## Background
Bottlers stack shrink-wrapped packs on pallets in patterned layers. A builder of end-of-line machinery needs a palletising robot arm cell that forms these layers. On a running belt it slides packs sideways and turns them. The packs are never lifted, and a separate machine stacks the finished layer.

## Goals
- Handle two pairs of packs per cycle, each pair with its own heading, in 8 s.
- Put a pair anywhere across the belt, over 0.6 m of its length, within ±3 mm.
- Carry a payload of 70 kg at the tool flange, gripping tool included. With the flange level it must also bear 960 N, in case the packs hang in the tool.
- Move 24 packs at a time at 0.5 m/s.
- On a stop, hold the arm still and let go of the packs.
- Run in three shifts, with greasing that needs no dismantling.

## Constraints
- 50 cells a year.
- Pack: six 1.5 litre bottles, 262 × 175 × 315 mm, 9.5 kg.
- The neighbouring conveyors fix the belt surface at 770 mm above the floor and its width at 1,850 mm.
- Tool interface: ISO 9409-1-100-6-M8.
- Floor space 2.7 m across the belt and 4 m along it; mass below 2,500 kg.
- Both sides of the belt stay open beside 0.6 m of the working area, so that fallen packs can be cleared.
- The arm comes off in one piece by crane.
- Supply: 400 V three-phase, 9 kW, and air at 6 bar. Controller, fence and neighbouring conveyors are supplied separately.
- Splashes and spilt drink: IP54.
- The maker has machining, sheet-metal, welding, painting and assembly shops. It can call on foundries, forges, moulders, extruders, gear cutters, heat treaters, printing bureaus and the usual automation suppliers.

## Design

## What the packs ask of the arm
A pair measures about 350 × 262 mm and weighs 19 kg. With friction taken as 0.3, two pairs drag with 38 × 9.81 × 0.3 = 112 N. The arm therefore mainly carries its own head, estimated at 60 kg.

The outermost pair has its centre 794 mm from the belt's middle. The wrist centre works 1,430 mm above the floor.

## Over the belt, and leaning

| Choice | Taken | Alternative | Why it loses |
|---|---|---|---|
| Place | bridge over the belt | pedestal beside it | its 550 mm foot stands where the side must stay open |
| Attitude | base tilted 40° toward the packs | upright on the same bridge | the far corner is 1,947 mm from the shoulder; the arm spans 1,900 |
| Head | two clamps, each with its own servo | one clamp | two cycles of 6.3 s exceed 8 s |
| Wrist motors | behind the elbow | at the wrist | 3 × 4.6 kg × 9.81 × 1.03 m adds 139 N m to axis 3 |

The work lies 1.2 to 1.9 m ahead of the seat. With the clamps 315 mm either side of the flange, the wrist goes 479 mm off the middle. Tilted, the same far corner is only 1,549 mm from the shoulder.

The links are 870 mm, then 1,016 mm with a 170 mm offset. The seat is 1,550 mm up. This leaves 141 mm between the beam and the packs in the middle, and about 55 mm at the belt's edges.

## The price of the tilt: torque on axis 1
Gravity now turns axis 1 as well. The links beyond the shoulder are estimated at 255 kg, centred 0.94 m from axis 2. Static needs with 70 kg at full stretch, its centre 0.345 m beyond the wrist:

| Axis | Need, N m | Available, N m |
|---|---|---|
| 1 | 687 × sin 40° × 2.40 + 1,750 = 2,810 | 3,529 |
| 2 | 687 × 2.25 + 2,350 = 3,900 | 30 × 185 × 0.85 = 4,718 |
| 3 | 687 × 1.38 + 550 = 1,500 | 1,994 |
| 4, 5 | 687 × 0.345 = 237 | 294 |
| 6 | 112 × 0.315 = 35 | 147 |
| 7, 8 | below 56 × 0.22 = 12 | 85 |

On axes 4 to 6 the reducers set the limit, and the controller holds the motors to it. On the others the motors can give 2.2 times the rating for acceleration. With 960 N and the flange level, axes 1 to 3 need about 3,010, 4,170 and 1,540 N m.

Main bearings sit inside the reducers. The forearm tube is 150 mm across with 8 mm walls. At its root 960 N × 0.717 m gives about 6 MPa, so stiffness settles the material, and iron is more than twice as stiff as aluminium.

## Three drives through one forearm
Gear 4 drives its reducer directly. A tube inside it drives axis 5, and a shaft inside the tube drives axis 6. The shafts have splines with tapered ends, so the finished wrist slides in blind. Shims set each bevel gear. Turning axis 4 also turns the inner drives, and the controller compensates.

## Clamps that stay centred
Each jaw has a 32 mm cylinder: at 6 bar, (804 − 113) mm² × 0.6 MPa = 415 N. Two racks on one pinion keep a pair of jaws centred. Each jaw opens 35 mm and has 15 mm of stroke left when it grips.

The clamp plates' corners swing at 294 mm. With the axes 630 mm apart, they pass with 42 mm to spare. The centre block clears the bottle tops by about 6 mm, its screw heads by about 2 mm. Bottle height and the arm's sag can use that up, so the working height must be set on real packs.

## When an axis overruns
Aluminium cups crush at an estimated 43 kN. Axis 1 has two each way, 43 kN × 45 mm = 1.9 kJ each, against an estimated 3.6 kJ. A sliding stop pin leaves axis 1 its full ±180°.

## Iron, plate and bar at fifty a year

| Pieces | Material | Process and what it asks |
|---|---|---|
| Bridge | S235 tube and plate | sawn or laser-cut, welded; S355 seat bars are faced after welding |
| Adapter plate | S355 | plasma-cut, faced on both sides |
| Arm housings and links | ductile iron | sand-cast over cores; 3 mm stock on machined faces |
| Motor covers | aluminium A356 | sand-cast, 5 mm walls, spot-faced |
| Arm's spur gears | 16MnCr5 | hobbed, case-hardened, ground |
| Shafts | 42CrMo4 | turned; splines need room for the hob |
| Carrier, clamp plates | aluminium 6061 | milled from plate |
| Jaw cheeks and plates | stainless 304 | laser-cut; the jaw plates have folded lips |
| Conveyor frames, trays | S235, galvanised sheet | laser-cut, folded |
| Conduit holder | PA12 | sintered from powder, no tool |
| Gaskets | foam, NBR | laser-cut |

Fifty a year pays for patterns, but hardly for dies. Motors, reducers, bevel gears, bearings, rails, cylinders, valves, belts and rollers are bought.

## The belt
The drum motor's 75 N m at 69 mm radius pulls 1,087 N. Twenty-four packs and the upper belt run need 249 kg × 9.81 × 0.3 + 112 = 845 N.

## Leads and air
The harness passes through the hollow reducers of axes 1 and 3, which only twist it. It loops freely past axis 2. A 1,400 mm conduit hangs from elbow to head. Each clamp's hoses coil round its gearhead.

All eight servos have brakes. The stop chain also drops a dump valve, which vents the jaws.

## Building and servicing
The floor frame serves as the bridge's welding jig. The conveyor slides in under the beam, with 26 mm each side at the ends of the drum's axle. The arm is built on the bench and, once its eye bolts are moved, can be craned onto two locating pins and four M20 bolts. Four eye bolts stay on it, and so do fork pockets for transport. Six grease nipples and six drains are reached from outside.

## Check against the brief

| Target | Verdict |
|---|---|
| Two pairs, own headings | met: two clamps, ±180° each |
| 8 s cycle | to be tested; planned moves take 6.3 s at steady speeds and one height, so ramps and any lift clear of the packs have still to be added |
| Full width over 0.6 m | met: 0.7 m |
| ±3 mm | to be tested, once backlash, sag and belt tracking are added up |
| 70 kg payload | met by static torque with estimated link masses; head to be weighed |
| 960 N, flange level | met on the same estimate |
| 24 packs at 0.5 m/s | to be tested; 0.60 m/s if friction is no more than 0.3 |
| Stop behaviour | to be tested; every servo has a brake, and the dump valve vents the jaws |
| Three shifts, greasing | life of reducers and bearings to be worked out, then tested; axes 1 to 6 are greased from outside, but the jaws' carriages have no grease nipples in the model yet: these must be placed within reach, and access tested |
| 50 a year | met: the castings need patterns, but no made piece needs a die |
| Pack size, belt 770 and 1,850 mm | met: the jaws close from 422 toward 322 mm on a 350 mm pair; belt top at 770, outer edges 1,850 apart |
| Tool interface | met: six M8 on 100 mm, 63 mm recess, 8 mm dowel |
| 2.7 × 4 m | met: 2.44 × 3.47 m |
| 2,500 kg | estimated 2,040 kg; to be weighed |
| Open sides | met: 0.65 m beyond the legs |
| Arm off in one piece | missed; four bolts hold it, but the eye bolts sit on the base, below the arm's centre of mass, so it can tip over on the hook. Before release they must move above that centre, to where the arm, braked in one set pose, hangs at the seat's 40°. That pose, the centre of mass in it and the bosses for the bolts have still to be worked out |
| 400 V, 9 kW | all motors are 400 V types; power to be tested; nameplates add up to 16.5 kW, so not all may run at full load. The cycle's draw must first be worked out, and motors or accelerations cut back if it passes 9 kW |
| 6 bar | met: 415 N a jaw at 6 bar, where a pair drags with 56 N |
| IP54 | to be tested; foam on cast rims is the weak point |

Three weak spots stay open. The first two need limits in the controller, which is supplied separately, so its supplier must be asked for them; the third must still be mended:
- The conduit is too short for axes 4 and 6 both at their ends, so the controller must keep their sum within one turn, or the conduit must grow.
- Full packs must not hang in the head with the flange upright: 960 × 0.345 = 331 N m exceeds 294. The controller must therefore let the flange tilt only while the jaws' switches report them open.
- The cups of axis 1 have only about 7% in hand. Before release they need a longer crush stroke, set by a crush test and by the arm's energy at full speed and load. The stop pin now ends about 10 mm inside the edge of the dog's nose, and a longer stroke carries it further out, so the nose must grow too.

The model doesn't have the changes to eye bolts and cups yet: it still shows the eye bolts on the base and the cups with their short crush stroke.

design.py (build123d, millimetres) builds the pieces and their assembly, and ends with product, the parts list, where each made piece names the folder of its shop programs. Its other words: bodies: what moves as one, the first standing still; joins: how the copies of a body hold; joints: a tree, each at 0 in the pose drawn; stops: copies that meet at the end of a range; couples: gears, screws, belts and cables; followers: pushed along until they touch; cables: drawn only; order: each copy with the way it comes from, and how far; show: about six seconds of the product at work; pushed: stays until it is moved on; yearly: how many are made in a year; spec: the ratings, loads, sizes and flows of such a product; drives: what moves each axis; tools: tool points with their payload; tolerances: datums, sizes and fits that matter, by piece. Part 1 of 7:

FILE: design.py
"""Layer-forming robot: a six-axis 70 kg arm, tilted 40 degrees on a bridge over a belt, with two servo-turned pack clamps."""

import math
from collections import namedtuple
from functools import cache

from build123d import *


# ---------------------------------------------------------------- axes and pose
SLOPE, SLOPE_HEIGHT = 40, 1550  # the bridge's seat, under the middle of the base
SEAT_UP, ADAPTER_T = 5, 29  # the seat bars stand so proud of the beam
SHOULDER_OUT, SHOULDER_UP, UPPER_ARM, ELBOW_UP, FOREARM, WRIST = 150, 565, 870, 170, 1016, 175
J1, J2, J3 = 13.4, 19.6, 16.6  # from the arm's own zero: upper arm upright, forearm square to it
CARRIER_HEADING, CLAMP_HEADINGS = 28, (90, 86)  # from the x axis, seen from above; at its zero a clamp is in line with the carrier
CLAMP_APART, CLAMP_DROP = 630, 90  # between the clamp axes; from the tool flange to the clamp plates

ON_SLOPE = Pos(0, 0, SLOPE_HEIGHT) * Rot(0, 0, -90) * Rot(0, SLOPE, 0)  # x down the slope, z square to it
ON_ADAPTER = ON_SLOPE * Pos(0, 0, SEAT_UP)
ON_BASE = ON_ADAPTER * Pos(0, 0, ADAPTER_T)
ON_TURRET = ON_BASE * Rot(0, 0, J1)
ON_ARM = ON_TURRET * Pos(SHOULDER_OUT, 0, SHOULDER_UP) * Rot(0, J2, 0)
ON_ELBOW = ON_ARM * Pos(0, 0, UPPER_ARM) * Rot(0, J3, 0)


def levelled(elbow, heading):
    """Axes 4 to 6 that keep the flange level and the carrier at a heading. At the zero of axis 6 the flange's pin hole lies on top."""
    turned = Location(Vector(), elbow.orientation)
    down = (turned.inverse() * Pos(0, 0, -1)).position
    roll, tilt = math.degrees(math.atan2(-down.Z, -down.Y)) - 90, math.degrees(math.acos(down.X))
    across = (Rot(0, 0, -heading) * turned * Rot(roll, 0, 0) * Rot(0, tilt, 0) * Pos(0, 0, 1)).position
    return roll, tilt, -math.degrees(math.atan2(across.Y, across.X))


J4, J5, J6 = levelled(ON_ELBOW, CARRIER_HEADING)
ON_FOREARM = ON_ELBOW * Pos(0, 0, ELBOW_UP) * Rot(J4, 0, 0)
ON_WRIST = ON_FOREARM * Pos(FOREARM, 0, 0)
ON_TILT = ON_WRIST * Rot(0, J5, 0)
ON_HEAD = Pos((ON_TILT * Pos(WRIST, 0, 0)).position) * Rot(0, 0, CARRIER_HEADING)
CLAMP_X = (-CLAMP_APART / 2, CLAMP_APART / 2)
ON_CLAMPS = [ON_HEAD * Pos(x, 0, -CLAMP_DROP) * Rot(0, 0, heading - CARRIER_HEADING) for x, heading in zip(CLAMP_X, CLAMP_HEADINGS)]

# ---------------------------------------------------------------- features that many pieces share
STOCK = 3  # on the machined faces of castings
LEAD_IN = 0.5
EDGE_BREAK = 0.4  # on cut edges that a hand meets
SPOT_DEPTH = 1.5  # of the spot faces under the screws of cast covers
SEAL_LEAD, SEAL_ANGLE = 2.5, 30  # the lead-in of a bore that an O-ring enters; its mouth is wider than the ring
PITCH = {3: 0.5, 4: 0.7, 5: 0.8, 6: 1, 8: 1.25, 10: 1.5, 12: 1.75, 16: 2, 20: 2.5, 24: 3}
TAP_DRILL = {3: 2.5, 4: 3.3, 5: 4.2, 6: 5, 8: 6.8, 10: 8.5, 12: 10.2, 16: 14, 20: 17.5, 24: 21}
CLEARANCE = {3: 3.4, 4: 4.5, 5: 5.5, 6: 6.6, 8: 9, 10: 11, 12: 13.5, 16: 17.5, 20: 22}
HEAD_D = {3: 5.5, 4: 7, 5: 8.5, 6: 10, 8: 13, 10: 16, 12: 18, 16: 24, 20: 30}
COUNTERBORE = {3: 6.5, 4: 8, 5: 10, 6: 11, 8: 15, 10: 18, 12: 20, 16: 26, 20: 33}
ADD, CUT, KEEP = Mode.ADD, Mode.SUBTRACT, Mode.INTERSECT
ON_AXIS = ((0, 0),)
LOW = (Align.CENTER, Align.CENTER, Align.MIN)

Seat = namedtuple("Seat", "plane d depth fit seal", defaults=(0, False, False))  # a round machined face or bore, sunk from its plane; fit: H7; seal: an O-ring slides in
Screws = namedtuple("Screws", "points d length grip")  # a pattern of socket screws; grip: from under the head to the tapped face
Gear = namedtuple("Gear", "module teeth")
Key = namedtuple("Key", "width height length shaft hub")  # DIN 6885 A, with the depths in shaft and hub
Pin = namedtuple("Pin", "d length at")  # a spring pin that clocks a bolt circle
LARGE_PIN, SMALL_PIN = (8, 16), (5, 10)
BACKLASH = 0.05  # of the module, off each tooth
SPLINE_PLAY = 0.05  # on each gap of a splined hub
SLIDE, PRESS, RING_FIT = 0.03, 0.02, 0.01  # off or on a shaft's diameter; the last for a bearing's ring: m5 or N6
WIDE_SLIDE, WIDE_PRESS = 0.09, 0.06  # the same on large diameters
PORT_THREAD, PORT_BOSS = 8, 26
ZERO_HOLE = (5, 6)  # one on each side of every axis: a forked gauge enters both only at the axis's zero
GASKET_T, GASKET_GAP, COVER_WALL = 4, 3, 5  # foam on the cast rims sheds splashes; the motors under the covers are sealed by themselves
COVER_SPACER = (6.4, 10, GASKET_GAP)  # round each screw, it sets the foam's squeeze
CHEEK_GASKET_T, CHEEK_GAP = 2, 1.7  # rubber on machined faces, free and as squeezed
SHIM = 0.5  # as drawn; each is picked from 0.1 to 0.9, in steps of 0.05, until its gear has its mounting distance and backlash


def cos(angle):
    return math.cos(math.radians(angle))


def sin(angle):
    return math.sin(math.radians(angle))


def facing(way, x=0, y=0, z=0):
    """A plane at a point that looks along "+x", "-y" and so on. Its own x is X, or Y if it looks along x."""
    normal = [(1 if way[0] == "+" else -1) * (way[1] == axis) for axis in "xyz"]
    return Plane((x, y, z), x_dir=(0, 1, 0) if way[1] == "x" else (1, 0, 0), z_dir=normal)


def flipped(plane):
    return Plane(plane.origin, x_dir=plane.x_dir, z_dir=-plane.z_dir)


def circle_of(count, pcd, start=None):
    start = 180 / count if start is None else start
    return tuple((pcd / 2 * cos(start + 360 * k / count), pcd / 2 * sin(start + 360 * k / count)) for k in range(count))


def grid_of(xs, ys):
    return tuple((x, y) for x in xs for y in ys)


def both(size):
    return (-size, size)


def block(xs, ys, zs, mode=ADD):
    with Locations((sum(xs) / 2, sum(ys) / 2, sum(zs) / 2)):
        Box(abs(xs[1] - xs[0]), abs(ys[1] - ys[0]), abs(zs[1] - zs[0]), mode=mode)


def rounds(plane, d, z0, z1, points=ON_AXIS, mode=ADD):
    with Locations(*[plane.location * Pos(x, y, min(z0, z1)) for x, y in points]):
        Cylinder(d / 2, abs(z1 - z0), align=LOW, mode=mode)


def outline(corners, radius=0, plane=Plane.XY):
    """A sketch through corners (x, y) or (x, y, radius)."""
    area = sum(a[0] * b[1] - a[1] * b[0] for a, b in zip(corners, [*corners[1:], corners[0]]))
    with BuildSketch(plane) as sketch:
        Polygon(*[c[:2] for c in (corners if area > 0 else corners[::-1])], align=None)
        for c in corners:
            if r := (c[2] if len(c) > 2 else radius):
                fillet(sketch.vertices().sort_by_distance((c[0], c[1], 0))[0], r)
    return sketch.sketch


def spun(corners, plane=Plane.XY, radius=0):
    """The solid that corners (r, z) sweep about the plane's normal."""
    section = outline(corners, radius, Plane(plane.origin, x_dir=plane.x_dir, z_dir=-plane.y_dir))
    return Solid.revolve(section.face(), 360, Axis(plane.origin, plane.z_dir))


def stepped(outer, inner=(), lead_in=LEAD_IN):
    """Corners (r, z) of a turned piece from its steps (d, z0, z1), outside and inside; square outer edges get a lead-in."""
    corners = [(d / 2, z) for d, *zs in outer for z in zs]
    corners += [(d / 2, z) for d, *zs in inner for z in zs][::-1] or [(0, corners[-1][1]), (0, corners[0][1])]
    corners = [Vector(p) for p, q in zip(corners, corners[1:] + corners[:1]) if p != q]
    out = []
    for before, p, after in zip(corners[-1:] + corners, corners, corners[1:] + corners[:1]):
        a, b = p - before, after - p
        square = a.normalized().cross(b.normalized()).Z > 0.99 and p.X > 0 and min(a.length, b.length) > 2.5 * lead_in
        out += [p - a.normalized() * lead_in, p + b.normalized() * lead_in] if square and lead_in else [p]
    return [(round(p.X, 3), round(p.Y, 3)) for p in out]


def drilled(plane, points, d, depth, above=0):
    """Blind holes that end in the drill's point."""
    hole = spun([(0, above), (0, -depth - d / 2 * math.tan(math.radians(20))), (d / 2, -depth), (d / 2, above)])
    add([hole.moved(plane.location * Pos(x, y)) for x, y in points], mode=CUT)


def thread_depth(screws):
    return math.ceil(screws.length - screws.grip + 2 * PITCH[screws.d])


def tapped(plane, screws, through=0):
    """The tapped holes of a pattern, from the face that the plane lies on."""
    rounds(plane, screws.d, -(through or thread_depth(screws)), 0, screws.points, CUT)
    if not through:
        drilled(plane, screws.points, TAP_DRILL[screws.d], math.ceil(thread_depth(screws) + 2.5 * PITCH[screws.d]))


def cleared(plane, screws, sunk=0):
    """The clearance holes of a pattern; the plane is the tapped face, and the heads lie grip above it, in counterbores if sunk."""
    rounds(plane, CLEARANCE[screws.d], 0, screws.grip, screws.points, CUT)
    if sunk:
        rounds(plane, COUNTERBORE[screws.d], screws.grip, screws.grip + sunk, screws.points, CUT)


def spot_faced(plane, screws, d):
    """The clearance holes of a pattern in a casting, with a cut seat for each head."""
    cleared(plane, screws)
    rounds(plane, d, screws.grip, screws.grip + SPOT_DEPTH, screws.points, CUT)


def broken(plate, axis=Axis.Z):
    """Breaks the edges of the first and the last face along an axis."""
    levels = plate.faces().filter_by(axis).group_by(axis)
    chamfer((levels[0] + levels[-1]).edges(), EDGE_BREAK)


def broken_sheet(sheet, t):
    """Breaks the cut edges of a folded piece: those along its faces that are one thickness wide."""
    cut = [face for face in sheet.faces().filter_by(GeomType.PLANE) if 2 * face.area / face.outer_wire().length < t]
    chamfer([edge for face in cut for edge in face.edges() if abs(edge.length - t) > 0.01], EDGE_BREAK)


def machined(*seats):
    for seat in seats:
        rounds(seat.plane, seat.d, -seat.depth, STOCK + 1, mode=CUT)
        if seat.fit:
            deep, wide = (SEAL_LEAD, SEAL_LEAD * math.tan(math.radians(SEAL_ANGLE))) if seat.seal else (LEAD_IN, LEAD_IN)
            add(spun([(0, 0), (0, -deep), (seat.d / 2, -deep), (seat.d / 2 + wide, 0)], seat.plane), mode=CUT)


def faceted(facets, inset=0, radius=0):
    """The convex body behind facets (normal, point), each moved in by inset, with its edges rounded."""
    body = Solid.make_box(3000, 3000, 3000, Plane((-1500, -1500, -1500)))
    for normal, point in facets:
        body = body.split(Plane(Vector(point) - Vector(normal).normalized() * (inset + radius), z_dir=normal), Keep.BOTTOM)
    return body.offset_3d([], radius, kind=Kind.ARC) if radius else body


def drafted(xs, ys, zs, radius, edge=0, draft=1.5):
    """A block with round corners that narrows from zs[0] to zs[1], where its edge may be rounded too."""
    sketch = outline([(xs[0], ys[0]), (xs[1], ys[0]), (xs[1], ys[1]), (xs[0], ys[1])], radius, Plane.XY.offset(zs[0]))
    body = Solid.extrude_taper(sketch.face(), (0, 0, zs[1] - zs[0]), draft)
    return body.fillet(edge, body.edges().group_by(Axis.Z)[-1]) if edge else body


def square(side):
    return [(x * side / 2, y * side / 2) for x, y in ((-1, -1), (1, -1), (1, 1), (-1, 1))]


def keyway(plane, key, bore, z0, z1):
    """A hub's keyway, on the plane's x side."""
    extrude(outline([(0, -key.width / 2), (bore / 2 + key.hub, -key.width / 2), (bore / 2 + key.hub, key.width / 2), (0, key.width / 2)], plane=plane.offset(z0)), z1 - z0, mode=CUT)


def key_seat(key, d, z):
    """Where a key's underside lies in a shaft of diameter d, its middle at z."""
    return Plane((d / 2 - key.shaft, 0, z), x_dir=(0, 0, 1), z_dir=(1, 0, 0))


def key_shape(key, plane=Plane.XY, mode=ADD):
    with BuildSketch(plane) as sketch:
        SlotOverall(key.length, key.width)
    extrude(sketch.sketch, key.height, mode=mode)


def flank(module, teeth, backlash):
    """Radius and half angle, in degrees, of an involute tooth at its root, form circle, pitch circle and tip."""
    pitch, involute = module * teeth / 2, lambda a: math.tan(a) - a
    base, root = pitch * cos(20), pitch - 1.25 * module
    half = lambda r: math.degrees((math.pi / 2 - backlash / module) / teeth + involute(math.radians(20)) - involute(math.acos(base / max(r, base))))
    return [(r, half(r)) for r in (root, max(base, root), pitch, pitch + module)]


def spur_teeth(gear, z0, z1, mode=ADD):
    """A disc with involute teeth, one of them on the x axis."""
    root, form, pitch, tip = flank(*gear, BACKLASH * gear.module)
    edges = []
    for k in range(gear.teeth):
        at = lambda ring, side, k=k: Vector(ring[0] * cos(360 * k / gear.teeth + side * ring[1]), ring[0] * sin(360 * k / gear.teeth + side * ring[1]), z0)
        edges += [Edge.make_three_point_arc(at(form, side), at(pitch, side), at(tip, side)) for side in (-1, 1)]
        edges += [Edge.make_line(at(root, side), at(form, side)) for side in (-1, 1) if form[0] > root[0]]
        edges += [Edge.make_line(at(tip, -1), at(tip, 1)), Edge.make_line(at(root, 1), at(root, -1, k + 1))]
    return extrude(Face(Wire(edges)), z1 - z0, dir=(0, 0, 1), mode=mode)


def hub_bore(spline):
    return spline.module * (spline.teeth - 1.5)


def spline_outline(spline):
    """The corners of a hub's broached profile, with play on flanks and tips."""
    _, form, pitch, tip = flank(*spline, -SPLINE_PLAY)
    inner = hub_bore(spline) / 2 - 0.1
    side = [(inner, form[1]), *[form] * (form[0] > inner), pitch, (tip[0] + 0.15, tip[1])]
    tooth = [(r, -a) for r, a in side] + side[::-1]
    return [(round(r * cos(360 * k / spline.teeth + a), 3), round(r * sin(360 * k / spline.teeth + a), 3)) for k in range(spline.teeth) for r, a in tooth]


def bevel_teeth(gear, mate, width, back):
    """A bevel gear's rim and straight teeth, the apex at the origin and one tooth on the x axis; the rim ends at z = back."""
    cone = math.degrees(math.atan2(gear.teeth, mate.teeth))
    reach = gear.module * gear.teeth / 2 / sin(cone)
    rows, small = flank(gear.module, gear.teeth / cos(cone), 2 * BACKLASH * gear.module), 1 - width / reach
    at = lambda across, out: Vector(reach * sin(cone) + out * cos(cone), across, reach * cos(cone) - out * sin(cone))
    side = [(r * sin(a), r * cos(a) - rows[2][0]) for r, a in [(rows[0][0] - 0.6, rows[0][1]), *rows[1:]]]
    corners = [at(-u, v) for u, v in side] + [at(u, v) for u, v in side[::-1]]
    tooth = Solid.make_loft([Wire.make_polygon([p * k for p in corners]) for k in (small + 0.005, 0.995)], ruled=True)
    root, heel = at(0, -1.25 * gear.module), at(0, -2 * gear.module)
    add(spun([(0, heel.Z * small), (heel.X * small, heel.Z * small), (root.X * small, root.Z * small), (root.X, root.Z), (heel.X, heel.Z), (heel.X, back), (0, back)]))
    add([tooth.rotate(Axis.Z, 360 * k / gear.teeth) for k in range(gear.teeth)])


def meshed(place, gear, other, mate):
    """The other place, turned about its own z so that its teeth stand in the gaps of the first."""
    toward = lambda a, b: math.degrees(math.atan2(*tuple((a.inverse() * b * Pos(0, 0, 100)).position)[1::-1]))
    return other * Rot(0, 0, toward(other, place) - (180 - toward(place, other) * gear.teeth % 360) / mate.teeth)


def ported(*planes, wall):
    """Grease ports: the tapped hole through each boss."""
    for plane in planes:
        rounds(plane, PORT_THREAD, -wall, 0, mode=CUT)


def zeroed(*planes):
    for plane in planes:
        drilled(plane, ON_AXIS, *ZERO_HOLE, above=1)


def pinned(plane, pin, through=0):
    """The hole for one half of a spring pin, from the face that the plane lies on."""
    if through:
        rounds(plane, pin.d, -through, 0, [pin.at], CUT)
    else:
        drilled(plane, [pin.at], pin.d, pin.length / 2 + 1)


def behind(plane, body):
    return body.split(plane, Keep.BOTTOM)


def piece(builder):
    """The one solid that a builder holds."""
    (solid,) = builder.solids()
    return solid


# ---------------------------------------------------------------- standard parts
@cache
def make_screw(d, length):
    """ISO 4762."""
    tip = min(0.6, 0.12 * d)
    with BuildPart() as screw:
        add(spun([(0, -length), (d / 2 - tip, -length), (d / 2, tip - length), (d / 2, 0), (HEAD_D[d] / 2, 0), (HEAD_D[d] / 2, 0.9 * d), (HEAD_D[d] / 2 - 0.1 * d, d), (0, d)]))
        with BuildSketch(Plane.XY.offset(d)):
            RegularPolygon(0.4 * d, 6, major_radius=False)
        extrude(amount=-0.55 * d, mode=CUT)
    return piece(screw)


BEARINGS = {6801: (12, 21, 5), 6902: (15, 28, 7), 6002: (15, 32, 9), 6806: (30, 42, 7), 6810: (50, 65, 7), 6907: (35, 55, 10)}  # bore, outside, width
BEARING_SEATS = {size: outside - RING_FIT for size, (_, outside, _) in BEARINGS.items()}


def ball_row(size, play):
    """A bearing's inner ring; its row of balls is drawn as a ridge."""
    bore, outside, width = BEARINGS[size]
    land, top = (bore + share * (outside - bore) + 2 * play for share in (0.32, 0.7))
    return [(land, 0, width / 4 - play), (top, width / 4 - play, 0.75 * width + play), (land, 0.75 * width + play, width)]


@cache
def make_inner_ring(size):
    bore, _, width = BEARINGS[size]
    with BuildPart() as ring:
        add(spun(stepped(ball_row(size, 0), [(bore, 0, width)], 0.3)))
    return piece(ring)


@cache
def make_outer_ring(size):
    _, outside, width = BEARINGS[size]
    with BuildPart() as ring:
        add(spun(stepped([(outside, 0, width)], ball_row(size, 0.02), 0.3)))
    return piece(ring)


@cache
def make_ring(bore, outside, width):
    """Washers, spacers and caps."""
    with BuildPart() as ring:
        add(spun(stepped([(outside, 0, width)], [(bore, 0, width)] if bore else [], 0.3)))
    return piece(ring)


@cache
def make_flat_ring(bore, outside, t, screws=None):
    """Shims and foam rings."""
    with BuildPart() as ring:
        rounds(Plane.XY, outside, 0, t)
        rounds(Plane.XY, bore, 0, t, mode=CUT)
        if screws:
            cleared(Plane.XY, screws)
    return piece(ring)


@cache
def make_lip_seal(shaft, outside, width):
    a, b = shaft / 2, outside / 2
    with BuildPart() as seal:
        add(spun([(a + 1.5, 0), (b, 0), (b, width), (b - 2, width), (b - 2, 2), (a + 3.5, 2), (a + 3.5, width - 1), (a + 1, width - 1), (a, width - 2.5), (a + 1.5, 2)]))
    return piece(seal)


CORD, GROOVE_DEPTH, GROOVE_WIDTH = 2, 0.8, 1.36  # the usual cord of an O-ring, and a groove's sizes as shares of the cord


@cache
def make_o_ring(d, cord):
    """d: the diameter at the middle of the cord."""
    with BuildPart() as ring:
        Torus(d / 2, cord / 2)
    return piece(ring)


def groove_floor(d, cord):
    return d - 2 * GROOVE_DEPTH * cord


def spigot_groove(d, cord, z):
    zs = [z + side for side in both(GROOVE_WIDTH * cord / 2)]
    add(spun(stepped([(d + 2, *zs)], [(groove_floor(d, cord), *zs)], 0)), mode=CUT)


def spigot_ring(place, d, cord, z):
    return place * Pos(0, 0, z) * make_o_ring(groove_floor(d, cord) + cord, cord)


def face_groove(d, cord, z):
    zs = (z - GROOVE_DEPTH * cord, z)
    add(spun(stepped([(d + GROOVE_WIDTH * cord, *zs)], [(d - GROOVE_WIDTH * cord, *zs)], 0)), mode=CUT)


def face_ring(place, d, cord, z):
    return place * Pos(0, 0, z + (0.5 - GROOVE_DEPTH) * cord) * make_o_ring(d, cord)


@cache
def make_key(key):
    with BuildPart() as bar:
        key_shape(key)
    return piece(bar)


CLIP_GROOVE, CLIP_GROOVE_W = 14.3, 1.1  # DIN 471, 15 x 1


@cache
def make_circlip():
    with BuildPart() as clip:
        rounds(Plane.XY, 18.4, 0, 1)
        rounds(Plane.XY, 3.6, 0, 1, grid_of([-8.8], both(2.7)))
        rounds(Plane.XY, CLIP_GROOVE, 0, 1, mode=CUT)
        rounds(Plane.XY, 1.6, 0, 1, grid_of([-9], both(2.7)), CUT)
        block((-12, 0), both(0.8), (0, 1), CUT)
    return piece(clip)


SNAP_GROOVE, SNAP_GROOVE_W, SNAP_RING = 33.4, 1.3, (2, 1.2)  # for a bore of 32; the ring's width and thickness


def make_snap_ring():
    width, t = SNAP_RING
    with BuildPart() as ring:
        rounds(Plane.XY, SNAP_GROOVE, 0, t)
        rounds(Plane.XY, SNAP_GROOVE - 2 * width, 0, t, mode=CUT)
        block((-SNAP_GROOVE, 0), both(3), (0, t), CUT)
    return piece(ring)


def hexagon(across, z0, z1):
    with BuildSketch(Plane.XY.offset(z0)) as sketch:
        RegularPolygon(across / 2, 6, major_radius=False)
    extrude(sketch.sketch, z1 - z0)


@cache
def make_grease_nipple():
    with BuildPart() as nipple:
        add(spun([(0, -6), (PORT_THREAD / 2, -6), (PORT_THREAD / 2, 3), (2.4, 5), (2.4, 7), (3.25, 8.5), (2.3, 11), (0, 11)]))
        hexagon(10, 0, 4)
    return piece(nipple)


@cache
def make_drain_plug():
    with BuildPart() as plug:
        rounds(Plane.XY, PORT_THREAD, -8, 0)
        hexagon(13, 0, 5)
    return piece(plug)


PIPE_D, FITTING_L, WAY_D = 12, 18, 6


@cache
def make_drain_pipe(length):
    """It brings a grease outlet out through a cap."""
    with BuildPart() as pipe:
        add(spun(stepped([(PORT_THREAD, -8, 0), (PIPE_D, 0, length)], [(WAY_D - 1, -8, length - 10), (PORT_THREAD, length - 10, length)])))
        hexagon(13, 0, 8)
        rounds(Plane.XY, WAY_D - 1, 0, 8, mode=CUT)
    return piece(pipe)


@cache
def make_grease_fitting():
    with BuildPart() as fitting:
        rounds(Plane.XY, PORT_THREAD, -8, 0)
        hexagon(13, 0, FITTING_L)
        rounds(Plane.XY, WAY_D - 1, -8, FITTING_L, mode=CUT)
    return piece(fitting)


Gland = namedtuple("Gland", "thread bore across height")
GLAND_PITCH, GLAND_LENGTH = 1.5, 10
HOSE_GLAND = Gland(32, 23, 36, 30)
HARNESS_D = 30  # the sleeve round the twelve leads of axes 3 to 8
HARNESS_GLAND = Gland(50, HARNESS_D, 55, 36)  # it is split, and closed round the sleeve once the leads' plugs have passed its hole
HARNESS_CORE, HARNESS_BOSS = HARNESS_GLAND.thread - 8, HARNESS_GLAND.thread + 16


@cache
def make_gland(g):
    with BuildPart() as gland:
        add(spun([(0, -GLAND_LENGTH), (g.thread / 2, -GLAND_LENGTH), (g.thread / 2, 0), (g.across / 2 - 1, 0), (g.across / 2 - 1, g.height, 3), (0, g.height)]))
        hexagon(g.across, 0, 6)
        hexagon(g.across, 12, g.height - 8)
        rounds(Plane.XY, g.bore, -GLAND_LENGTH, g.height, mode=CUT)
    return piece(gland)


GLAND_NUT = (60, 6)


def make_gland_nut():
    with BuildPart() as nut:
        hexagon(GLAND_NUT[0], 0, GLAND_NUT[1])
        rounds(Plane.XY, HARNESS_GLAND.thread, 0, GLAND_NUT[1], mode=CUT)
    return piece(nut)


HARNESS_CLAMP, HARNESS_CLAMP_SCREWS = (57, 30, 21), Screws(grid_of(both(20), [0]), 6, 55, 42)  # DIN 3015-1, group 4


@cache
def make_harness_clamp():
    """One of its two halves, which meet at z = 0; the harness runs along y."""
    length, width, height = HARNESS_CLAMP
    with BuildPart() as half:
        extrude(outline([(x * length, y * width) for x, y in square(1)], 8), height)
        rounds(facing("+y"), HARNESS_D, *both(width / 2), mode=CUT)
        cleared(Plane.XY, HARNESS_CLAMP_SCREWS)
    return piece(half)


@cache
def make_spring_pin(d, length):
    """ISO 8752, as it sits."""
    with BuildPart() as pin:
        add(spun(stepped([(d, *both(length / 2))], [(0.6 * d, *both(length / 2))], 0.3)))
        block((0, d), both(0.25), both(length / 2), CUT)
    return piece(pin)


# an overrun of axes 1 to 3 ends on aluminium cups, which crush and are renewed after it: two each way on axes 1 and 2, and one on axis 3
CRUSH_D, CRUSH_BORE, CRUSH_L, CRUSH_PITCH = 20, 12, 45, 23
LONG_CRUSH_L, LONG_CRUSH_STROKE = 82, 45  # the cups of axis 1, and how far they crush
CRUSH_SCREW, OVERRUN = Screws(ON_AXIS, 5, 12, 4), 2  # the cups of axes 2 and 3 touch so many degrees past the range
RANGE_2, RANGE_3 = (-90, 135), (-190, 80)
CRUSH_BUFFER, LONG_CRUSH_BUFFER = (([(CRUSH_D, 0, length)], [(CLEARANCE[CRUSH_SCREW.d], 0, CRUSH_SCREW.grip), (CRUSH_BORE, CRUSH_SCREW.grip, length)]) for length in (CRUSH_L, LONG_CRUSH_L))


@cache
def make_crush_buffer():
    with BuildPart() as cup:
        add(spun(stepped(*CRUSH_BUFFER, 0)))
    return piece(cup)


@cache
def make_long_crush_buffer():
    with BuildPart() as cup:
        add(spun(stepped(*LONG_CRUSH_BUFFER, 0)))
    return piece(cup)


@cache
def make_eye_bolt():
    """DIN 580, M16."""
    with BuildPart() as bolt:
        add(spun([(0, -27), (8, -27), (8, 0), (17.5, 0), (17.5, 6), (9, 13), (0, 13)]))
        with Locations(Location((0, 0, 32), (0, 90, 0))):
            Torus(24.5, 7)
    return piece(bolt)


# ---------------------------------------------------------------- servo motors: the flange's face at z = 0, the shaft toward +z
# gap: the air gap's diameter; reach: the shaft's; torque: rated, in N m; rpm: the highest speed
# angled: both sockets stand in one block on the frame, and their plugs point to the rear
Motor = namedtuple("Motor", "side pilot screws length cap shaft reach key gap stack journal end_screw kilowatts torque rpm angled", defaults=(False,))
SHAFT_SHOULDER, FLANGE_RING_OUT = 4, 5  # the flange's O-ring is so much wider than the pilot
LARGE_MOTOR = Motor(174, 114.3, Screws(circle_of(4, 200), 12, 35, 18), 185, 45, 32, 58, Key(10, 8, 40, 5, 3.3), 100, 90, 40, Screws(ON_AXIS, 12, 35, 15), 4.5, 30, 4000)
MEDIUM_MOTOR = Motor(130, 110, Screws(circle_of(4, 145), 8, 25, 13), 170, 45, 24, 50, Key(8, 7, 32, 4, 3.3), 72, 80, 30, Screws(ON_AXIS, 8, 25, 8), 2.5, 12, 4000)
SMALL_MOTOR = Motor(90, 80, Screws(circle_of(4, 100), 6, 20, 9), 135, 35, 14, 32, Key(5, 5, 20, 3, 2.3), 48, 58, 17, Screws(ON_AXIS, 5, 16, 5), 1, 4, 5000, True)
LONG_MOTOR = SMALL_MOTOR._replace(shaft=24, reach=55, key=Key(8, 7, 40, 4, 3.3), journal=30, end_screw=Screws(ON_AXIS, 8, 25, 6))  # for the far pinions of axes 4 and 5
CLAMP_MOTOR = Motor(105, 80, Screws(circle_of(4, 115), 6, 20, 9), 132, 43, 14, 32, Key(5, 5, 20, 3, 2.3), 52, 55, 17, Screws(ON_AXIS, 5, 80, 67), 0.6, 2, 4000)
DRAW_BOLT_2 = Screws(ON_AXIS, 12, 120, 99)
PLUG_D, PLUG_L, PLUG_BLOCK = 18, 35, (-105, -75)


def motor_rooms(m):
    """Along a motor, from the front: its two bearings, its stack and its brake, each (z0, z1); and the stator's diameter."""
    width = 0.4 * m.journal + 3
    stack = (-width - 12 - m.stack, -width - 12)
    return (-width - 2, -2), (4 - m.length, 4 - m.length + width), stack, (width + 7 - m.length, stack[0] - 10), 0.84 * m.side


def power_socket(m):
    """Where the lead ends, and the way in which it comes."""
    return (m.side / 2 + 13, PLUG_D / 2 + 1.5, PLUG_BLOCK[0] - PLUG_L, "+z") if m.angled else (m.side / 2 + 18, 0, 24 - m.length, "-x")


def signal_socket(m):
    x, y, z, toward = power_socket(m)
    return (x, -y, z, toward) if m.angled else (0.22 * m.side + 33, 0, -m.length - m.cap / 2, toward)


@cache
def make_motor_frame(m):
    front, rear, stack, brake, stator = motor_rooms(m)
    notch = 2 * (m.screws.points[0][0] - HEAD_D[m.screws.d] / 2 - 1.5)
    with BuildPart() as frame:
        with BuildSketch(Plane.XY.offset(-m.length)):
            RegularPolygon(m.side / 2, 4, major_radius=False, rotation=45)
            Circle(0.66 * m.side, mode=KEEP)
        extrude(amount=m.length)
        for x, y in square(notch + 60):
            extrude(outline(square(60), HEAD_D[m.screws.d] / 2 + 2, facing("+z", x, y, -m.length)), m.length - m.screws.grip, mode=CUT)
        add(spun(stepped([(m.pilot - SLIDE, 0, 3)])))
        x, y, z, _ = power_socket(m)
        if m.angled:
            block((m.side / 2 - 1, x + PLUG_D / 2 + 2), both(y + PLUG_D / 2 + 2), PLUG_BLOCK)
            rounds(Plane.XY, PLUG_D, z, PLUG_BLOCK[0], grid_of([x], both(y)))
        else:
            block((m.side / 2 - 1, x), both(15), (z - 15, z + 15))
        rounds(Plane.XY, stator, brake[0] - 2, front[0] - 2, mode=CUT)
        rounds(Plane.XY, m.journal + 1, -m.length, 3, mode=CUT)
        for z0, z1 in (front, rear):
            rounds(Plane.XY, 2 * m.journal, z0, z1, mode=CUT)
        cleared(facing("-z"), m.screws)
        face_groove(m.pilot + FLANGE_RING_OUT, CORD, 0)
    return piece(frame)


def motor_rings(m, *places):
    return [face_ring(place, m.pilot + FLANGE_RING_OUT, CORD, 0) for place in places]


@cache
def make_motor_stator(m):
    *_, (z0, z1), _, stator = motor_rooms(m)
    with BuildPart() as core:
        add(spun(stepped([(stator - 10, z0 - 7, z0), (stator, z0, z1), (stator - 10, z1, z1 + 7)], [(m.gap + 8, z0 - 7, z0), (m.gap + 1, z0, z1), (m.gap + 8, z1, z1 + 7)], 0)))
    return piece(core)


@cache
def make_motor_rotor(m):
    z0, z1 = motor_rooms(m)[2]
    with BuildPart() as rotor:
        add(spun(stepped([(8, -m.length - 12, -m.length + 2), (m.journal, -m.length + 2, z0), (m.gap, z0, z1), (m.journal, z1, SHAFT_SHOULDER), (m.shaft - SLIDE, SHAFT_SHOULDER, m.reach)])))
        key_shape(m.key._replace(width=m.key.width - SLIDE), key_seat(m.key, m.shaft, (m.reach + SHAFT_SHOULDER) / 2))
        tapped(facing("+z", z=m.reach), m.end_screw, thread_depth(m.end_screw))
    return piece(rotor)


def make_motor_bearing(m):
    z0, z1 = motor_rooms(m)[0]
    return make_ring(m.journal + 0.06, 2 * m.journal, z1 - z0)


def motor_bearings(m, *places):
    return [place * Pos(0, 0, z0) * make_motor_bearing(m) for place in places for z0, _ in motor_rooms(m)[:2]]


@cache
def make_motor_brake(m):
    *_, (z0, z1), stator = motor_rooms(m)
    with BuildPart() as brake:  # coil housing, armature, friction disc and end plate
        add(spun(stepped([(stator, z0, z1 - 8), (stator - 4, z1 - 8, z1 - 5), (stator - 16, z1 - 5, z1 - 2), (stator - 4, z1 - 2, z1)], [(m.journal + 0.5, z0, z1)], 0)))
    return piece(brake)


@cache
def make_motor_encoder(m):
    radius = 0.22 * m.side + 19
    with BuildPart() as encoder:
        add(spun([(0, -m.length - m.cap), (radius - 3, -m.length - m.cap, 6), (radius, -m.length), (0, -m.length)]))
        if not m.angled:
            x, _, z, _ = signal_socket(m)
            rounds(facing("+x", z=z), PLUG_D, 0, x)
        rounds(Plane.XY, 8.5, -m.length - 14, -m.length, mode=CUT)
    return piece(encoder)


# ---------------------------------------------------------------- reducers: the case's mounting face at z = 0, the output toward +z
# the wrist's reducers are sized for the arm's rated wrist moments, 294 N m on axes 4 and 5 and 147 on axis 6, to which the controller limits their motors
# rear: the pilot's length; out: the output face; bore: for the input; sunk: the case screws' heads lie in the flange
Reducer = namedtuple("Reducer", "d pilot rear flange out_d out bore case_screws out_screws ratio sunk", defaults=(0,))
REDUCER_1 = Reducer(350, 290, 26, 24, 240, 75, 96, Screws(circle_of(16, 320), 12, 45, 24), Screws(circle_of(12, 180), 16, 50, 25), 36)
REDUCER_2 = Reducer(320, 262, 55, 18, 220, 65, 48, Screws(circle_of(16, 290), 12, 40, 18), Screws(circle_of(12, 160), 16, 50, 25), 185)
REDUCER_3 = Reducer(244, 200, 27, 18, 160, 53, 58, Screws(circle_of(16, 222), 10, 40, 18), Screws(circle_of(12, 120), 12, 40, 22), 57)
REDUCER_4 = Reducer(195, 150, 22, 58, 130, 65, 58, Screws(circle_of(12, 174), 8, 65, 49), Screws(circle_of(8, 96), 10, 35, 20), 71, 9)
REDUCER_5 = Reducer(150, 118, 10, 14, 100, 34, 36, Screws(circle_of(12, 134, 0), 6, 25, 14), Screws(circle_of(8, 76), 8, 20, 9), 35)
REDUCER_6 = Reducer(138, 108, 10, 12, 92, 28, 24, Screws(circle_of(12, 124), 5, 20, 12), Screws(circle_of(12, 78), 6, 16, 6), 33)
GEARHEAD = Reducer(135, 100, 40, 10, 80, 50, 30, Screws(circle_of(8, 122), 5, 20, 10), Screws(circle_of(8, 63), 6, 16, 5), 50)
PINS, CRANKS, INPUT_COLLAR = 40, 3, 3
FLANGE_SPIGOT = (40, 4)
LIP_SEAL = (12, 5)  # at each output: its outside is so much wider than the carrier; its width


def reducer_rooms(r):
    """Bore of the case, diameter of the carrier's body, width of a main bearing, and where the front one ends."""
    return r.out_d + 6, 0.84 * r.out_d + 6, 0.14 * (r.rear + r.out), r.out - 12


def cord_of(r):
    return 3 if r.pilot > 150 else CORD


def pilot_seal(r):
    """Diameter, cord and place of the O-ring on the case's pilot."""
    return r.pilot, cord_of(r), -min(r.rear / 2, 8)


def output_seal(r):
    """The same of the O-ring in the carrier's face, between its bore and its screws."""
    room = 2 * math.hypot(*r.out_screws.points[0]) - r.out_screws.d
    return round(room - 4 * cord_of(r) if r.pilot > 150 else (r.bore + room) / 2), cord_of(r), r.out


def outlet_at(r):
    """Where the grease that has passed the discs of a main reducer leaves its carrier, inside the O-ring."""
    return 0, output_seal(r)[0] / 2 - WAY_D


def carrier_d(r):
    return r.out_d - (WIDE_SLIDE if r.out_d > 100 else SLIDE)


def carrier_pin(r):
    """It stands on the bolt circle, between two screws."""
    return Pin(*(LARGE_PIN if r.out_d > 100 else SMALL_PIN), (round(math.hypot(*r.out_screws.points[0]), 1), 0))


def output_lip_seal(r, place):
    """Its open side looks at the grease."""
    return place * facing("-z", z=reducer_rooms(r)[3] + LIP_SEAL[1]).location * make_lip_seal(carrier_d(r), r.out_d + LIP_SEAL[0], LIP_SEAL[1])


def disc_room(r):
    *_, width, front = reducer_rooms(r)
    return width + 2 - r.rear, front - width - 2


def posts(r):
    """Places and diameter of the crankshafts and posts that pass through the discs."""
    body = reducer_rooms(r)[1]
    return circle_of(2 * CRANKS, (body + r.bore) / 2 + 6, 0), (body - r.bore) / 4


@cache
def make_reducer_case(r):
    bore, body, width, front = reducer_rooms(r)
    nose = r.out - 6
    with BuildPart() as case:
        outer = [(r.pilot - (WIDE_SLIDE if r.pilot > 100 else SLIDE), -r.rear, 0), (r.d, 0, r.flange)] + [(r.pilot + 4, r.flange, nose)] * (nose > r.flange + 2)
        add(spun(stepped(outer, [(bore, -r.rear, width - r.rear), (bore - 8, width - r.rear, front - width), (bore, front - width, front), (r.out_d + LIP_SEAL[0], front, outer[-1][2])])))
        spigot_groove(*pilot_seal(r))
        if r.pilot > 150:
            rounds(Plane.XY, 8, *disc_room(r), circle_of(PINS, bore - 8))
        cleared(Plane.XY, r.case_screws, r.sunk)
    return piece(case)


@cache
def make_reducer_carrier(r):
    _, body, _, front = reducer_rooms(r)
    through = r.bore + 0.06 if r in (REDUCER_1, REDUCER_3, REDUCER_4, REDUCER_5) else 0.7 * r.bore
    with BuildPart() as carrier:
        add(spun(stepped([(body - 0.06, -r.rear, front), (carrier_d(r), front, r.out)])))
        if r.pilot > 150:
            rounds(Plane.XY, body + 1, *disc_room(r), mode=CUT)
            rounds(Plane.XY, posts(r)[1], *disc_room(r), posts(r)[0])
            rounds(Plane.XY, WAY_D, disc_room(r)[1], r.out, [outlet_at(r)], CUT)
        rounds(Plane.XY, r.bore + 0.06, -r.rear, front, mode=CUT)
        rounds(Plane.XY, r.bore + 2 * INPUT_COLLAR + 1, front - INPUT_COLLAR - 1.05, front, mode=CUT)
        rounds(Plane.XY, through, front, r.out, mode=CUT)
        if r is REDUCER_6:
            rounds(Plane.XY, FLANGE_SPIGOT[0], r.out - FLANGE_SPIGOT[1] - 1, r.out, mode=CUT)
        tapped(facing("+z", z=r.out), r.out_screws, thread_depth(r.out_screws))
        pinned(facing("+z", z=r.out), carrier_pin(r))
        face_groove(*output_seal(r))
    return piece(carrier)


@cache
def make_cycloid_disc(r):
    """The lobes on its rim are left off."""
    (z0, z1), (places, d) = disc_room(r), posts(r)
    with BuildPart() as disc:
        add(spun(stepped([(reducer_rooms(r)[0] - 17, 0.5, (z1 - z0) / 2 - 0.5)], [(r.bore + 4, 0.5, (z1 - z0) / 2 - 0.5)])))
        rounds(Plane.XY, d, 0, z1 - z0, places[::2], CUT)
        rounds(Plane.XY, d + 5, 0, z1 - z0, places[1::2], CUT)
    return piece(disc)


def cycloid_discs(r, place):
    return [place * Pos(0, 0, z) * make_cycloid_disc(r) for z in (disc_room(r)[0], sum(disc_room(r)) / 2)]


def main_bearings(r, *places):
    bore, body, width, front = reducer_rooms(r)
    return [place * Pos(0, 0, z) * make_ring(body, bore, width) for place in places for z in (-r.rear, front - width)]


@cache
def make_input_gear(r, m, face):
    """The reducer's input gear, whose cup takes the keyed shaft of a motor with its flange at z = face."""
    z0, z1 = face + SHAFT_SHOULDER, min(face + m.reach + 6, -r.rear - 1)
    with BuildPart() as gear:
        add(spun(stepped([(m.shaft + 16, z0, z1), (r.bore, z1, reducer_rooms(r)[3] - 1)])))
        rounds(Plane.XY, m.shaft, z0, face + m.reach + 1, mode=CUT)
        keyway(Plane.XY, m.key, m.shaft, z0, face + m.reach + 1)
        rounds(Plane.XY, CLEARANCE[m.end_screw.d], z0, r.out, mode=CUT)
    return piece(gear)


Sleeve = namedtuple("Sleeve", "d face bore screws")  # an input with a flange, to which a gear is screwed at z = face
SLEEVE_1 = Sleeve(130, -50, 74, Screws(circle_of(6, 112), 8, 20, 10))
SLEEVE_3 = Sleeve(94, -64, 48, Screws(circle_of(6, 76), 6, 20, 10))
SLEEVE_4 = Sleeve(94, -34, 44, Screws(circle_of(6, 80), 5, 20, 12))
SLEEVE_5 = Sleeve(70, -18, 22, Screws(circle_of(6, 56), 5, 10, 5))
SLEEVE_6 = Sleeve(46, -16, 0, Screws(circle_of(6, 34), 4, 10, 6))


@cache
def make_input_sleeve(r, s):
    end = reducer_rooms(r)[3] - 1
    with BuildPart() as sleeve:
        add(spun(stepped([(s.d - SLIDE, s.face, -r.rear - 0.5), (r.bore, -r.rear - 0.5, end - INPUT_COLLAR), (r.bore + 2 * INPUT_COLLAR, end - INPUT_COLLAR, end)], [(s.bore, s.face, end)] if s.bore else [])))
        tapped(facing("-z", z=s.face), s.screws, min(thread_depth(s.screws), -r.rear - 0.5 - s.face))
        if s is SLEEVE_5:
            rounds(Plane.XY, BEARING_SEATS[6902], s.face, s.face + BEARINGS[6902][2], mode=CUT)
    return piece(sleeve)


# ---------------------------------------------------------------- base, with the fork pockets and the connector plate
FOOT_X, FOOT_W, FOOT_T, FOOT_PAD = (-255, 255), 550, 34, 76
BLOCK_X, BLOCK_W, BLOCK_TOP, BASE_WALL = (-215, 248), 424, 90, 14
TAIL_X, TAIL_W, TAIL_TOP = -318, 260, 165
SKIRT_D, SKIRT_TOP, DRUM_FOOT = 396, 232, 240
TABLE = DRUM_FOOT - REDUCER_1.out
FOOT_BOLTS = Screws(grid_of(both(210), both(242)), 20, 60, 32)
LOCATORS_AT, LOCATOR = ((110, 242), (-110, -242)), (16, 90)  # pins through seat bar, adapter and foot; the second has a diamond nose
LOCATOR_COLLAR, DIAMOND_LAND = (20, 5), 2.5  # the collar is shut in between adapter and foot
BRACKET_SCREWS = Screws([(x * a, y) for x in (-1, 1) for a, y in ((186, 154), (150, 186))], 12, 35, 16)
TUBE_D, TUBE_BORE, TUBE_TOP = 70, 62, 356
TABLE_UNDER = TABLE - REDUCER_1.out_screws.grip
TAIL, TAIL_CEILING = facing("-x", TAIL_X, 0, 86), 136
PLATE_SIZE, PLATE_T = (226, 126), 5
TAIL_WINDOW, TAIL_SCREWS = (184, 92), Screws(grid_of(both(104), (-50, 0, 50)) + grid_of(both(35), both(55)), 6, 16, CHEEK_GAP + PLATE_T)
# a floor on a foam gasket shuts the base from below, above the heads of the adapter's screws
LEDGE, LEDGE_W, LEDGE_T, FLOOR_T, FLOOR_PLAY = facing("-z", z=24), 20, 12, 3, 3
FLOOR_SCREWS = Screws(grid_of((-170, -45, 80, 205), both(187)) + grid_of([223], (-130, 0, 130)) + grid_of([-190], both(150)) + grid_of((-215, -270), both(105)) + grid_of([-293], both(50)), 6, 16, GASKET_GAP + FLOOR_T)
BASE_EARTH = facing("+z", -236, 160, FOOT_T)
# the old grease of axis 1 leaves under the table, and a hose takes it to a plug on the base's roof
TABLE_PORT, BASE_ROOF = facing("-z", z=TABLE_UNDER).shift_origin((0, -outlet_at(REDUCER_1)[1], TABLE_UNDER)), 20
BASE_PORT = facing("+z", 205, -105, BLOCK_TOP - 2)
BASE_SEATS = {
    "register of reducer 1": Seat(facing("+z", z=TABLE + 4), REDUCER_1.out_d, 4, True),
    "seat of the cable tube": Seat(facing("+z", z=TABLE), TUBE_D, TABLE - TABLE_UNDER + STOCK + 1, True),
    "face for the carrier screws": Seat(facing("-z", z=TABLE_UNDER), 216),
}
FOOT_SEATS = [Seat(facing("+z", x, y, FOOT_BOLTS.grip), 38) for x, y in FOOT_BOLTS.points]
BRACKET_PADS = [(x, y * side) for x, y in BRACKET_SCREWS.points for side in (-1, 1)]
BRACKET_SEATS = [Seat(facing("+z", x, y, BLOCK_TOP), 40) for x, y in BRACKET_PADS]
BASE_PARTING = 2
BASE_ZERO = facing("+y", 0, SKIRT_D / 2, SKIRT_TOP - 14)
# the stop of axis 1: the turret's dog pushes a pin along a slot, which leaves the whole turn free; past it the cups on the pin's foot meet the guide's end
STOP_1_RADIUS, DOG_NOSE, LUG_W = 262, (24, 23), 60  # the nose's width, and how far it hangs down
STOP_PIN_TRAVEL, STOP_PIN_PLAY, STOP_PIN_D, STOP_FOOT = 38, 0.4, 32, (55.6, 60, 21)
BUFFER = (STOP_PIN_D - 1, 40, 16)
GUIDE_MIDDLE = 12  # the foot and the guide lie so far off the pin, toward the middle of the base's tail
GUIDE_ROOM = (STOP_FOOT[0] + STOP_PIN_PLAY, STOP_FOOT[1] + 2 * (STOP_PIN_TRAVEL + LONG_CRUSH_L), STOP_FOOT[2] + STOP_PIN_PLAY / 2)
GUIDE_SIZE = (100, GUIDE_ROOM[1] + 32, STOP_FOOT[2] + 8)
STOP_FOOT_Y, GUIDE_Y = ([GUIDE_MIDDLE + y for y in both(size[1] / 2)] for size in (STOP_FOOT, GUIDE_SIZE))
STOP_PIN_TOP = GUIDE_SIZE[2] + 2 + BUFFER[2]
CRUSH_1 = [facing(way, x, y, STOP_FOOT[2] / 2) for way, y in zip(("-y", "+y"), STOP_FOOT_Y) for x in both(CRUSH_PITCH / 2)]
GUIDE_SEAT, GUIDE_PAD = facing("+z", -STOP_1_RADIUS, -(LUG_W + DOG_NOSE[0]) / 2, TAIL_TOP - STOCK), (GUIDE_SIZE[0] + 8, GUIDE_SIZE[1] + 10, 12)
GUIDE_SCREWS = Screws(grid_of(both(38), (-54, -4, 46, 96)), 10, 30, 16)


def floor_outline(inset, plane=Plane.XY):
    """The opening under the base, so far inside its walls."""
    wall = BASE_WALL + inset
    wide, narrow, rear = BLOCK_W / 2 - wall, TAIL_W / 2 - wall, BLOCK_X[0] + wall
    half = [(BLOCK_X[1] - wall, wide, max(20 - inset, 8)), (rear, wide, max(20 - inset, 8)), (rear, narrow, 4), (TAIL_X + wall, narrow, max(12 - inset, 8))]
    return outline(half + [(x, -y, r) for x, y, r in half[::-1]], plane=plane)


@cache
def base_skin():
    roof, skirt = BLOCK_TOP - 2, SKIRT_D / 2
    with BuildPart() as base:
        add(drafted(FOOT_X, both(FOOT_W / 2), (BASE_PARTING, FOOT_T), 22, 4))
        add(drafted(BLOCK_X, both(BLOCK_W / 2), (FOOT_T - 4, roof), 26, 8))
        add(drafted((TAIL_X - 5.5, -100), both(TAIL_W / 2), (BASE_PARTING, TAIL_TOP), 16, 8, 1.1))
        add(spun([(0, roof - 4), (skirt + 3, roof - 4), (skirt, SKIRT_TOP, 4), (0, SKIRT_TOP)]))
        for x, y in BRACKET_PADS:
            add(spun([(0, roof - 2), (15, roof - 2), (14, BLOCK_TOP + STOCK), (0, BLOCK_TOP + STOCK)], facing("+z", x, y)))
        for x, y in FOOT_BOLTS.points:
            extrude(outline(square(FOOT_PAD - 14), 12, facing("-z", x, y, BASE_PARTING)), BASE_PARTING + STOCK, taper=5)
        add(spun([(0, TABLE + 4), (130, TABLE + 4, 3), (136, TABLE - 5, 4), (skirt - 17, TABLE - 5, 6), (skirt - 14, SKIRT_TOP + 1), (0, SKIRT_TOP + 1)]), mode=CUT)
    return piece(base)

@cache
def base_casting():
    wall, roof, skirt = BASE_WALL, BLOCK_TOP - 2, SKIRT_D / 2
    with BuildPart() as base:
        add(base_skin())
        add(drafted((BLOCK_X[0] + wall, BLOCK_X[1] - wall), both(BLOCK_W / 2 - wall), (0, roof - BASE_ROOF), 20, 8, 2), mode=CUT)
        add(drafted((TAIL_X + wall, -100), both(TAIL_W / 2 - wall), (0, TAIL_CEILING), 12, 8, 2), mode=CUT)
        add(spun([(0, 0), (skirt - 10, 0), (skirt - 15, TABLE - 21, 10), (122, TABLE - 21, 4), (112, TABLE_UNDER - STOCK, 4), (32, TABLE_UNDER - STOCK), (30.5, TABLE + 5), (0, TABLE + 5)]), mode=CUT)
        extrude(floor_outline(-2, LEDGE), -LEDGE_T)
        extrude(floor_outline(LEDGE_W, LEDGE), -LEDGE_T, mode=CUT)
        extrude(outline([(x * TAIL_WINDOW[0], y * TAIL_WINDOW[1]) for x, y in square(1)], 14, TAIL), wall + 8, both=True, mode=CUT)
    return piece(base)


def make_base():
    with BuildPart() as base:
        add(base_casting())
        split(bisect_by=Plane.XY, keep=Keep.TOP)
        split(bisect_by=TAIL, keep=Keep.BOTTOM)
        machined(*BASE_SEATS.values(), *FOOT_SEATS, *BRACKET_SEATS)
        cleared(Plane.XY, FOOT_BOLTS)
        cleared(facing("-z", z=TABLE), REDUCER_1.out_screws)
        tapped(facing("+z", z=BLOCK_TOP), BRACKET_SCREWS._replace(points=BRACKET_PADS), 26)
        tapped(TAIL, TAIL_SCREWS)
        rounds(Plane.XY, LOCATOR[0], 0, FOOT_T, LOCATORS_AT, CUT)
        rounds(Plane.XY, LOCATOR_COLLAR[0] + 2, 0, LOCATOR_COLLAR[1] + 0.5, LOCATORS_AT, CUT)
        pinned(facing("+z", z=TABLE), carrier_pin(REDUCER_1), REDUCER_1.out_screws.grip)
        extrude(outline([(x * GUIDE_PAD[0], GUIDE_MIDDLE + y * GUIDE_PAD[1]) for x, y in square(1)], GUIDE_PAD[2], GUIDE_SEAT), STOCK, mode=CUT)
        tapped(GUIDE_SEAT, GUIDE_SCREWS)
        tapped(LEDGE, FLOOR_SCREWS, LEDGE_T)
        tapped(BASE_EARTH, EARTH_SCREW)
        ported(TABLE_PORT, wall=REDUCER_1.out_screws.grip)
        ported(BASE_PORT, wall=BASE_ROOF)
        zeroed(BASE_ZERO)
    return piece(base)


def make_base_floor():
    with BuildPart() as floor:
        extrude(floor_outline(FLOOR_PLAY), FLOOR_T)
        cleared(Plane.XY, FLOOR_SCREWS)
    return piece(floor)


def make_floor_gasket():
    with BuildPart() as gasket:
        extrude(floor_outline(FLOOR_PLAY), GASKET_T)
        extrude(floor_outline(LEDGE_W), GASKET_T, mode=CUT)
        rounds(Plane.XY, COVER_SPACER[1], 0, GASKET_T, FLOOR_SCREWS.points, CUT)
    return piece(gasket)


def make_stop_guide():
    with BuildPart() as guide:
        block(both(GUIDE_SIZE[0] / 2), GUIDE_Y, (0, GUIDE_SIZE[2]))
        extrude(outline([(x * GUIDE_ROOM[0], GUIDE_MIDDLE + y * GUIDE_ROOM[1]) for x, y in square(1)], 6.5), GUIDE_ROOM[2], mode=CUT)
        with BuildSketch():
            SlotCenterToCenter(2 * (STOP_PIN_TRAVEL + LONG_CRUSH_STROKE), STOP_PIN_D + 2, rotation=90)
        extrude(amount=GUIDE_SIZE[2], mode=CUT)
        cleared(Plane.XY, GUIDE_SCREWS, GUIDE_SIZE[2] - GUIDE_SCREWS.grip)
    return piece(guide)


def make_stop_pin():
    width, _, height = STOP_FOOT
    with BuildPart() as pin:
        block(both(width / 2), STOP_FOOT_Y, (0, height))
        add(spun([(0, height), (STOP_PIN_D / 2, height), (STOP_PIN_D / 2, STOP_PIN_TOP - LEAD_IN), (STOP_PIN_D / 2 - LEAD_IN, STOP_PIN_TOP), (0, STOP_PIN_TOP)]))
        for plane in CRUSH_1:
            tapped(plane, CRUSH_SCREW)
    return piece(pin)


@cache
def make_locator(diamond):
    """It is pressed into the seat bar, and slides in adapter and foot."""
    (d, length), (collar, thick), bar = LOCATOR, LOCATOR_COLLAR, SEAT_BAR[2]
    tight, loose, under, nose = (d + PRESS) / 2, (d - SLIDE) / 2, bar + ADAPTER_T, bar + ADAPTER_T + thick
    with BuildPart() as pin:
        add(spun([(0, 0), (tight - 0.6, 0), (tight, 2), (tight, bar - 1), (loose, bar), (loose, under), (collar / 2, under), (collar / 2, nose), (loose, nose), (loose, length - 5), (loose - 2, length), (0, length)]))
        for side in (-1, 1) * diamond:
            flanks = [(-d, DIAMOND_LAND / 2), (-loose, DIAMOND_LAND / 2), (0, 0.36 * d), (loose, DIAMOND_LAND / 2), (d, DIAMOND_LAND / 2), (d, d), (-d, d)]
            extrude(outline([(side * x, side * y) for x, y in flanks], plane=Plane.XY.offset(nose)), length - nose, mode=CUT)
    return piece(pin)


CABLE_TUBE = ([(78, TABLE_UNDER - 6, TABLE_UNDER), (TUBE_D + WIDE_PRESS, TABLE_UNDER, TABLE), (TUBE_D - 0.1, TABLE, TUBE_TOP)], [(TUBE_BORE, TABLE_UNDER - 6, TUBE_TOP)])


def make_cable_tube():
    with BuildPart() as tube:
        add(spun(stepped(*CABLE_TUBE, 1)))
    return piece(tube)


# the pockets for a fork-lift truck stay on the robot
POCKET, POCKET_X, POCKET_Y = (200, 100, 5), (-310, 195), 478
BRACKET_T, BRACKET_L = BRACKET_SCREWS.grip, 424
EYE_BOLTS = Screws(grid_of(both(165), [300]), 16, 27, 0)


def make_pocket_bracket():
    with BuildPart() as bracket:
        with BuildSketch():
            add(outline([(-BRACKET_L / 2, TAIL_W / 2 + 4), (BRACKET_L / 2, TAIL_W / 2 + 4), (BRACKET_L / 2 - 20, 215), (BRACKET_L / 2 - 20, POCKET_Y + 90), (20 - BRACKET_L / 2, POCKET_Y + 90), (20 - BRACKET_L / 2, 215)], 8))
            Circle(SKIRT_D / 2 + 10, mode=CUT)
        extrude(amount=BRACKET_T)
        broken(bracket)
        cleared(Plane.XY, BRACKET_SCREWS)
        tapped(facing("+z", z=BRACKET_T), EYE_BOLTS, BRACKET_T)
    return piece(bracket)


def hollow_section(section, length, start=0, end=0):
    """A rectangular tube (width, height, wall) along x from 0; each end may be cut at an angle, leaning toward +x at the top."""
    w, h, wall = section
    with BuildSketch(Plane.YZ.offset(-h)) as sketch:
        RectangleRounded(w, h, 2 * wall)
        RectangleRounded(w - 2 * wall, h - 2 * wall, wall, mode=CUT)
    extrude(sketch.sketch, length + 2 * h)
    split(bisect_by=Plane((0, 0, 0), z_dir=(cos(start), 0, -sin(start))), keep=Keep.TOP)
    split(bisect_by=Plane((length, 0, 0), z_dir=(cos(end), 0, -sin(end))), keep=Keep.BOTTOM)


@cache
def make_tube(section, length, start=0, end=0):
    with BuildPart() as tube:
        hollow_section(section, length, start, end)
        if not (start or end):  # mitres lie wholly in their welds
            broken(tube, Axis.X)
    return piece(tube)


def make_fork_pocket():
    return make_tube(POCKET, POCKET_X[1] - POCKET_X[0])


# heavy-duty bulkhead housings of two sizes, so that neither plug fits the other; holes: their screws' distance along them
Socket = namedtuple("Socket", "at holes")
POWER_SOCKET, SIGNAL_SOCKET = Socket((-18, -25), 130), Socket((-41.5, 25), 83)  # sizes 24B and 10B
SOCKET_TAIL = 16
BATTERY_AT, BATTERY_SCREWS = (76, 0), Screws(grid_of(both(13), both(41)), 4, 10, 5)
AIR_AT, AIR_THREAD = (19, 28), 12
EARTH_WASHER = (5.3, 10, 1)
EARTH_SCREW = Screws(ON_AXIS, 5, 8, EARTH_WASHER[2])
# the earth stud is locked in the plate by a nut on each side; a second nut holds the supply's lug inside, and those of base and bridge outside
STUD_AT, EARTH_STUD, STUD_WASHER = (42, 24), (6, 40), (6.4, 11, 1)
CABLE_LUG_T, CABLE_LUG_L, CABLE_LUG_D = 1, 21, 5


def socket_screws(socket):
    return Screws(grid_of(both(socket.holes / 2), both(16)), 4, 10, 5)
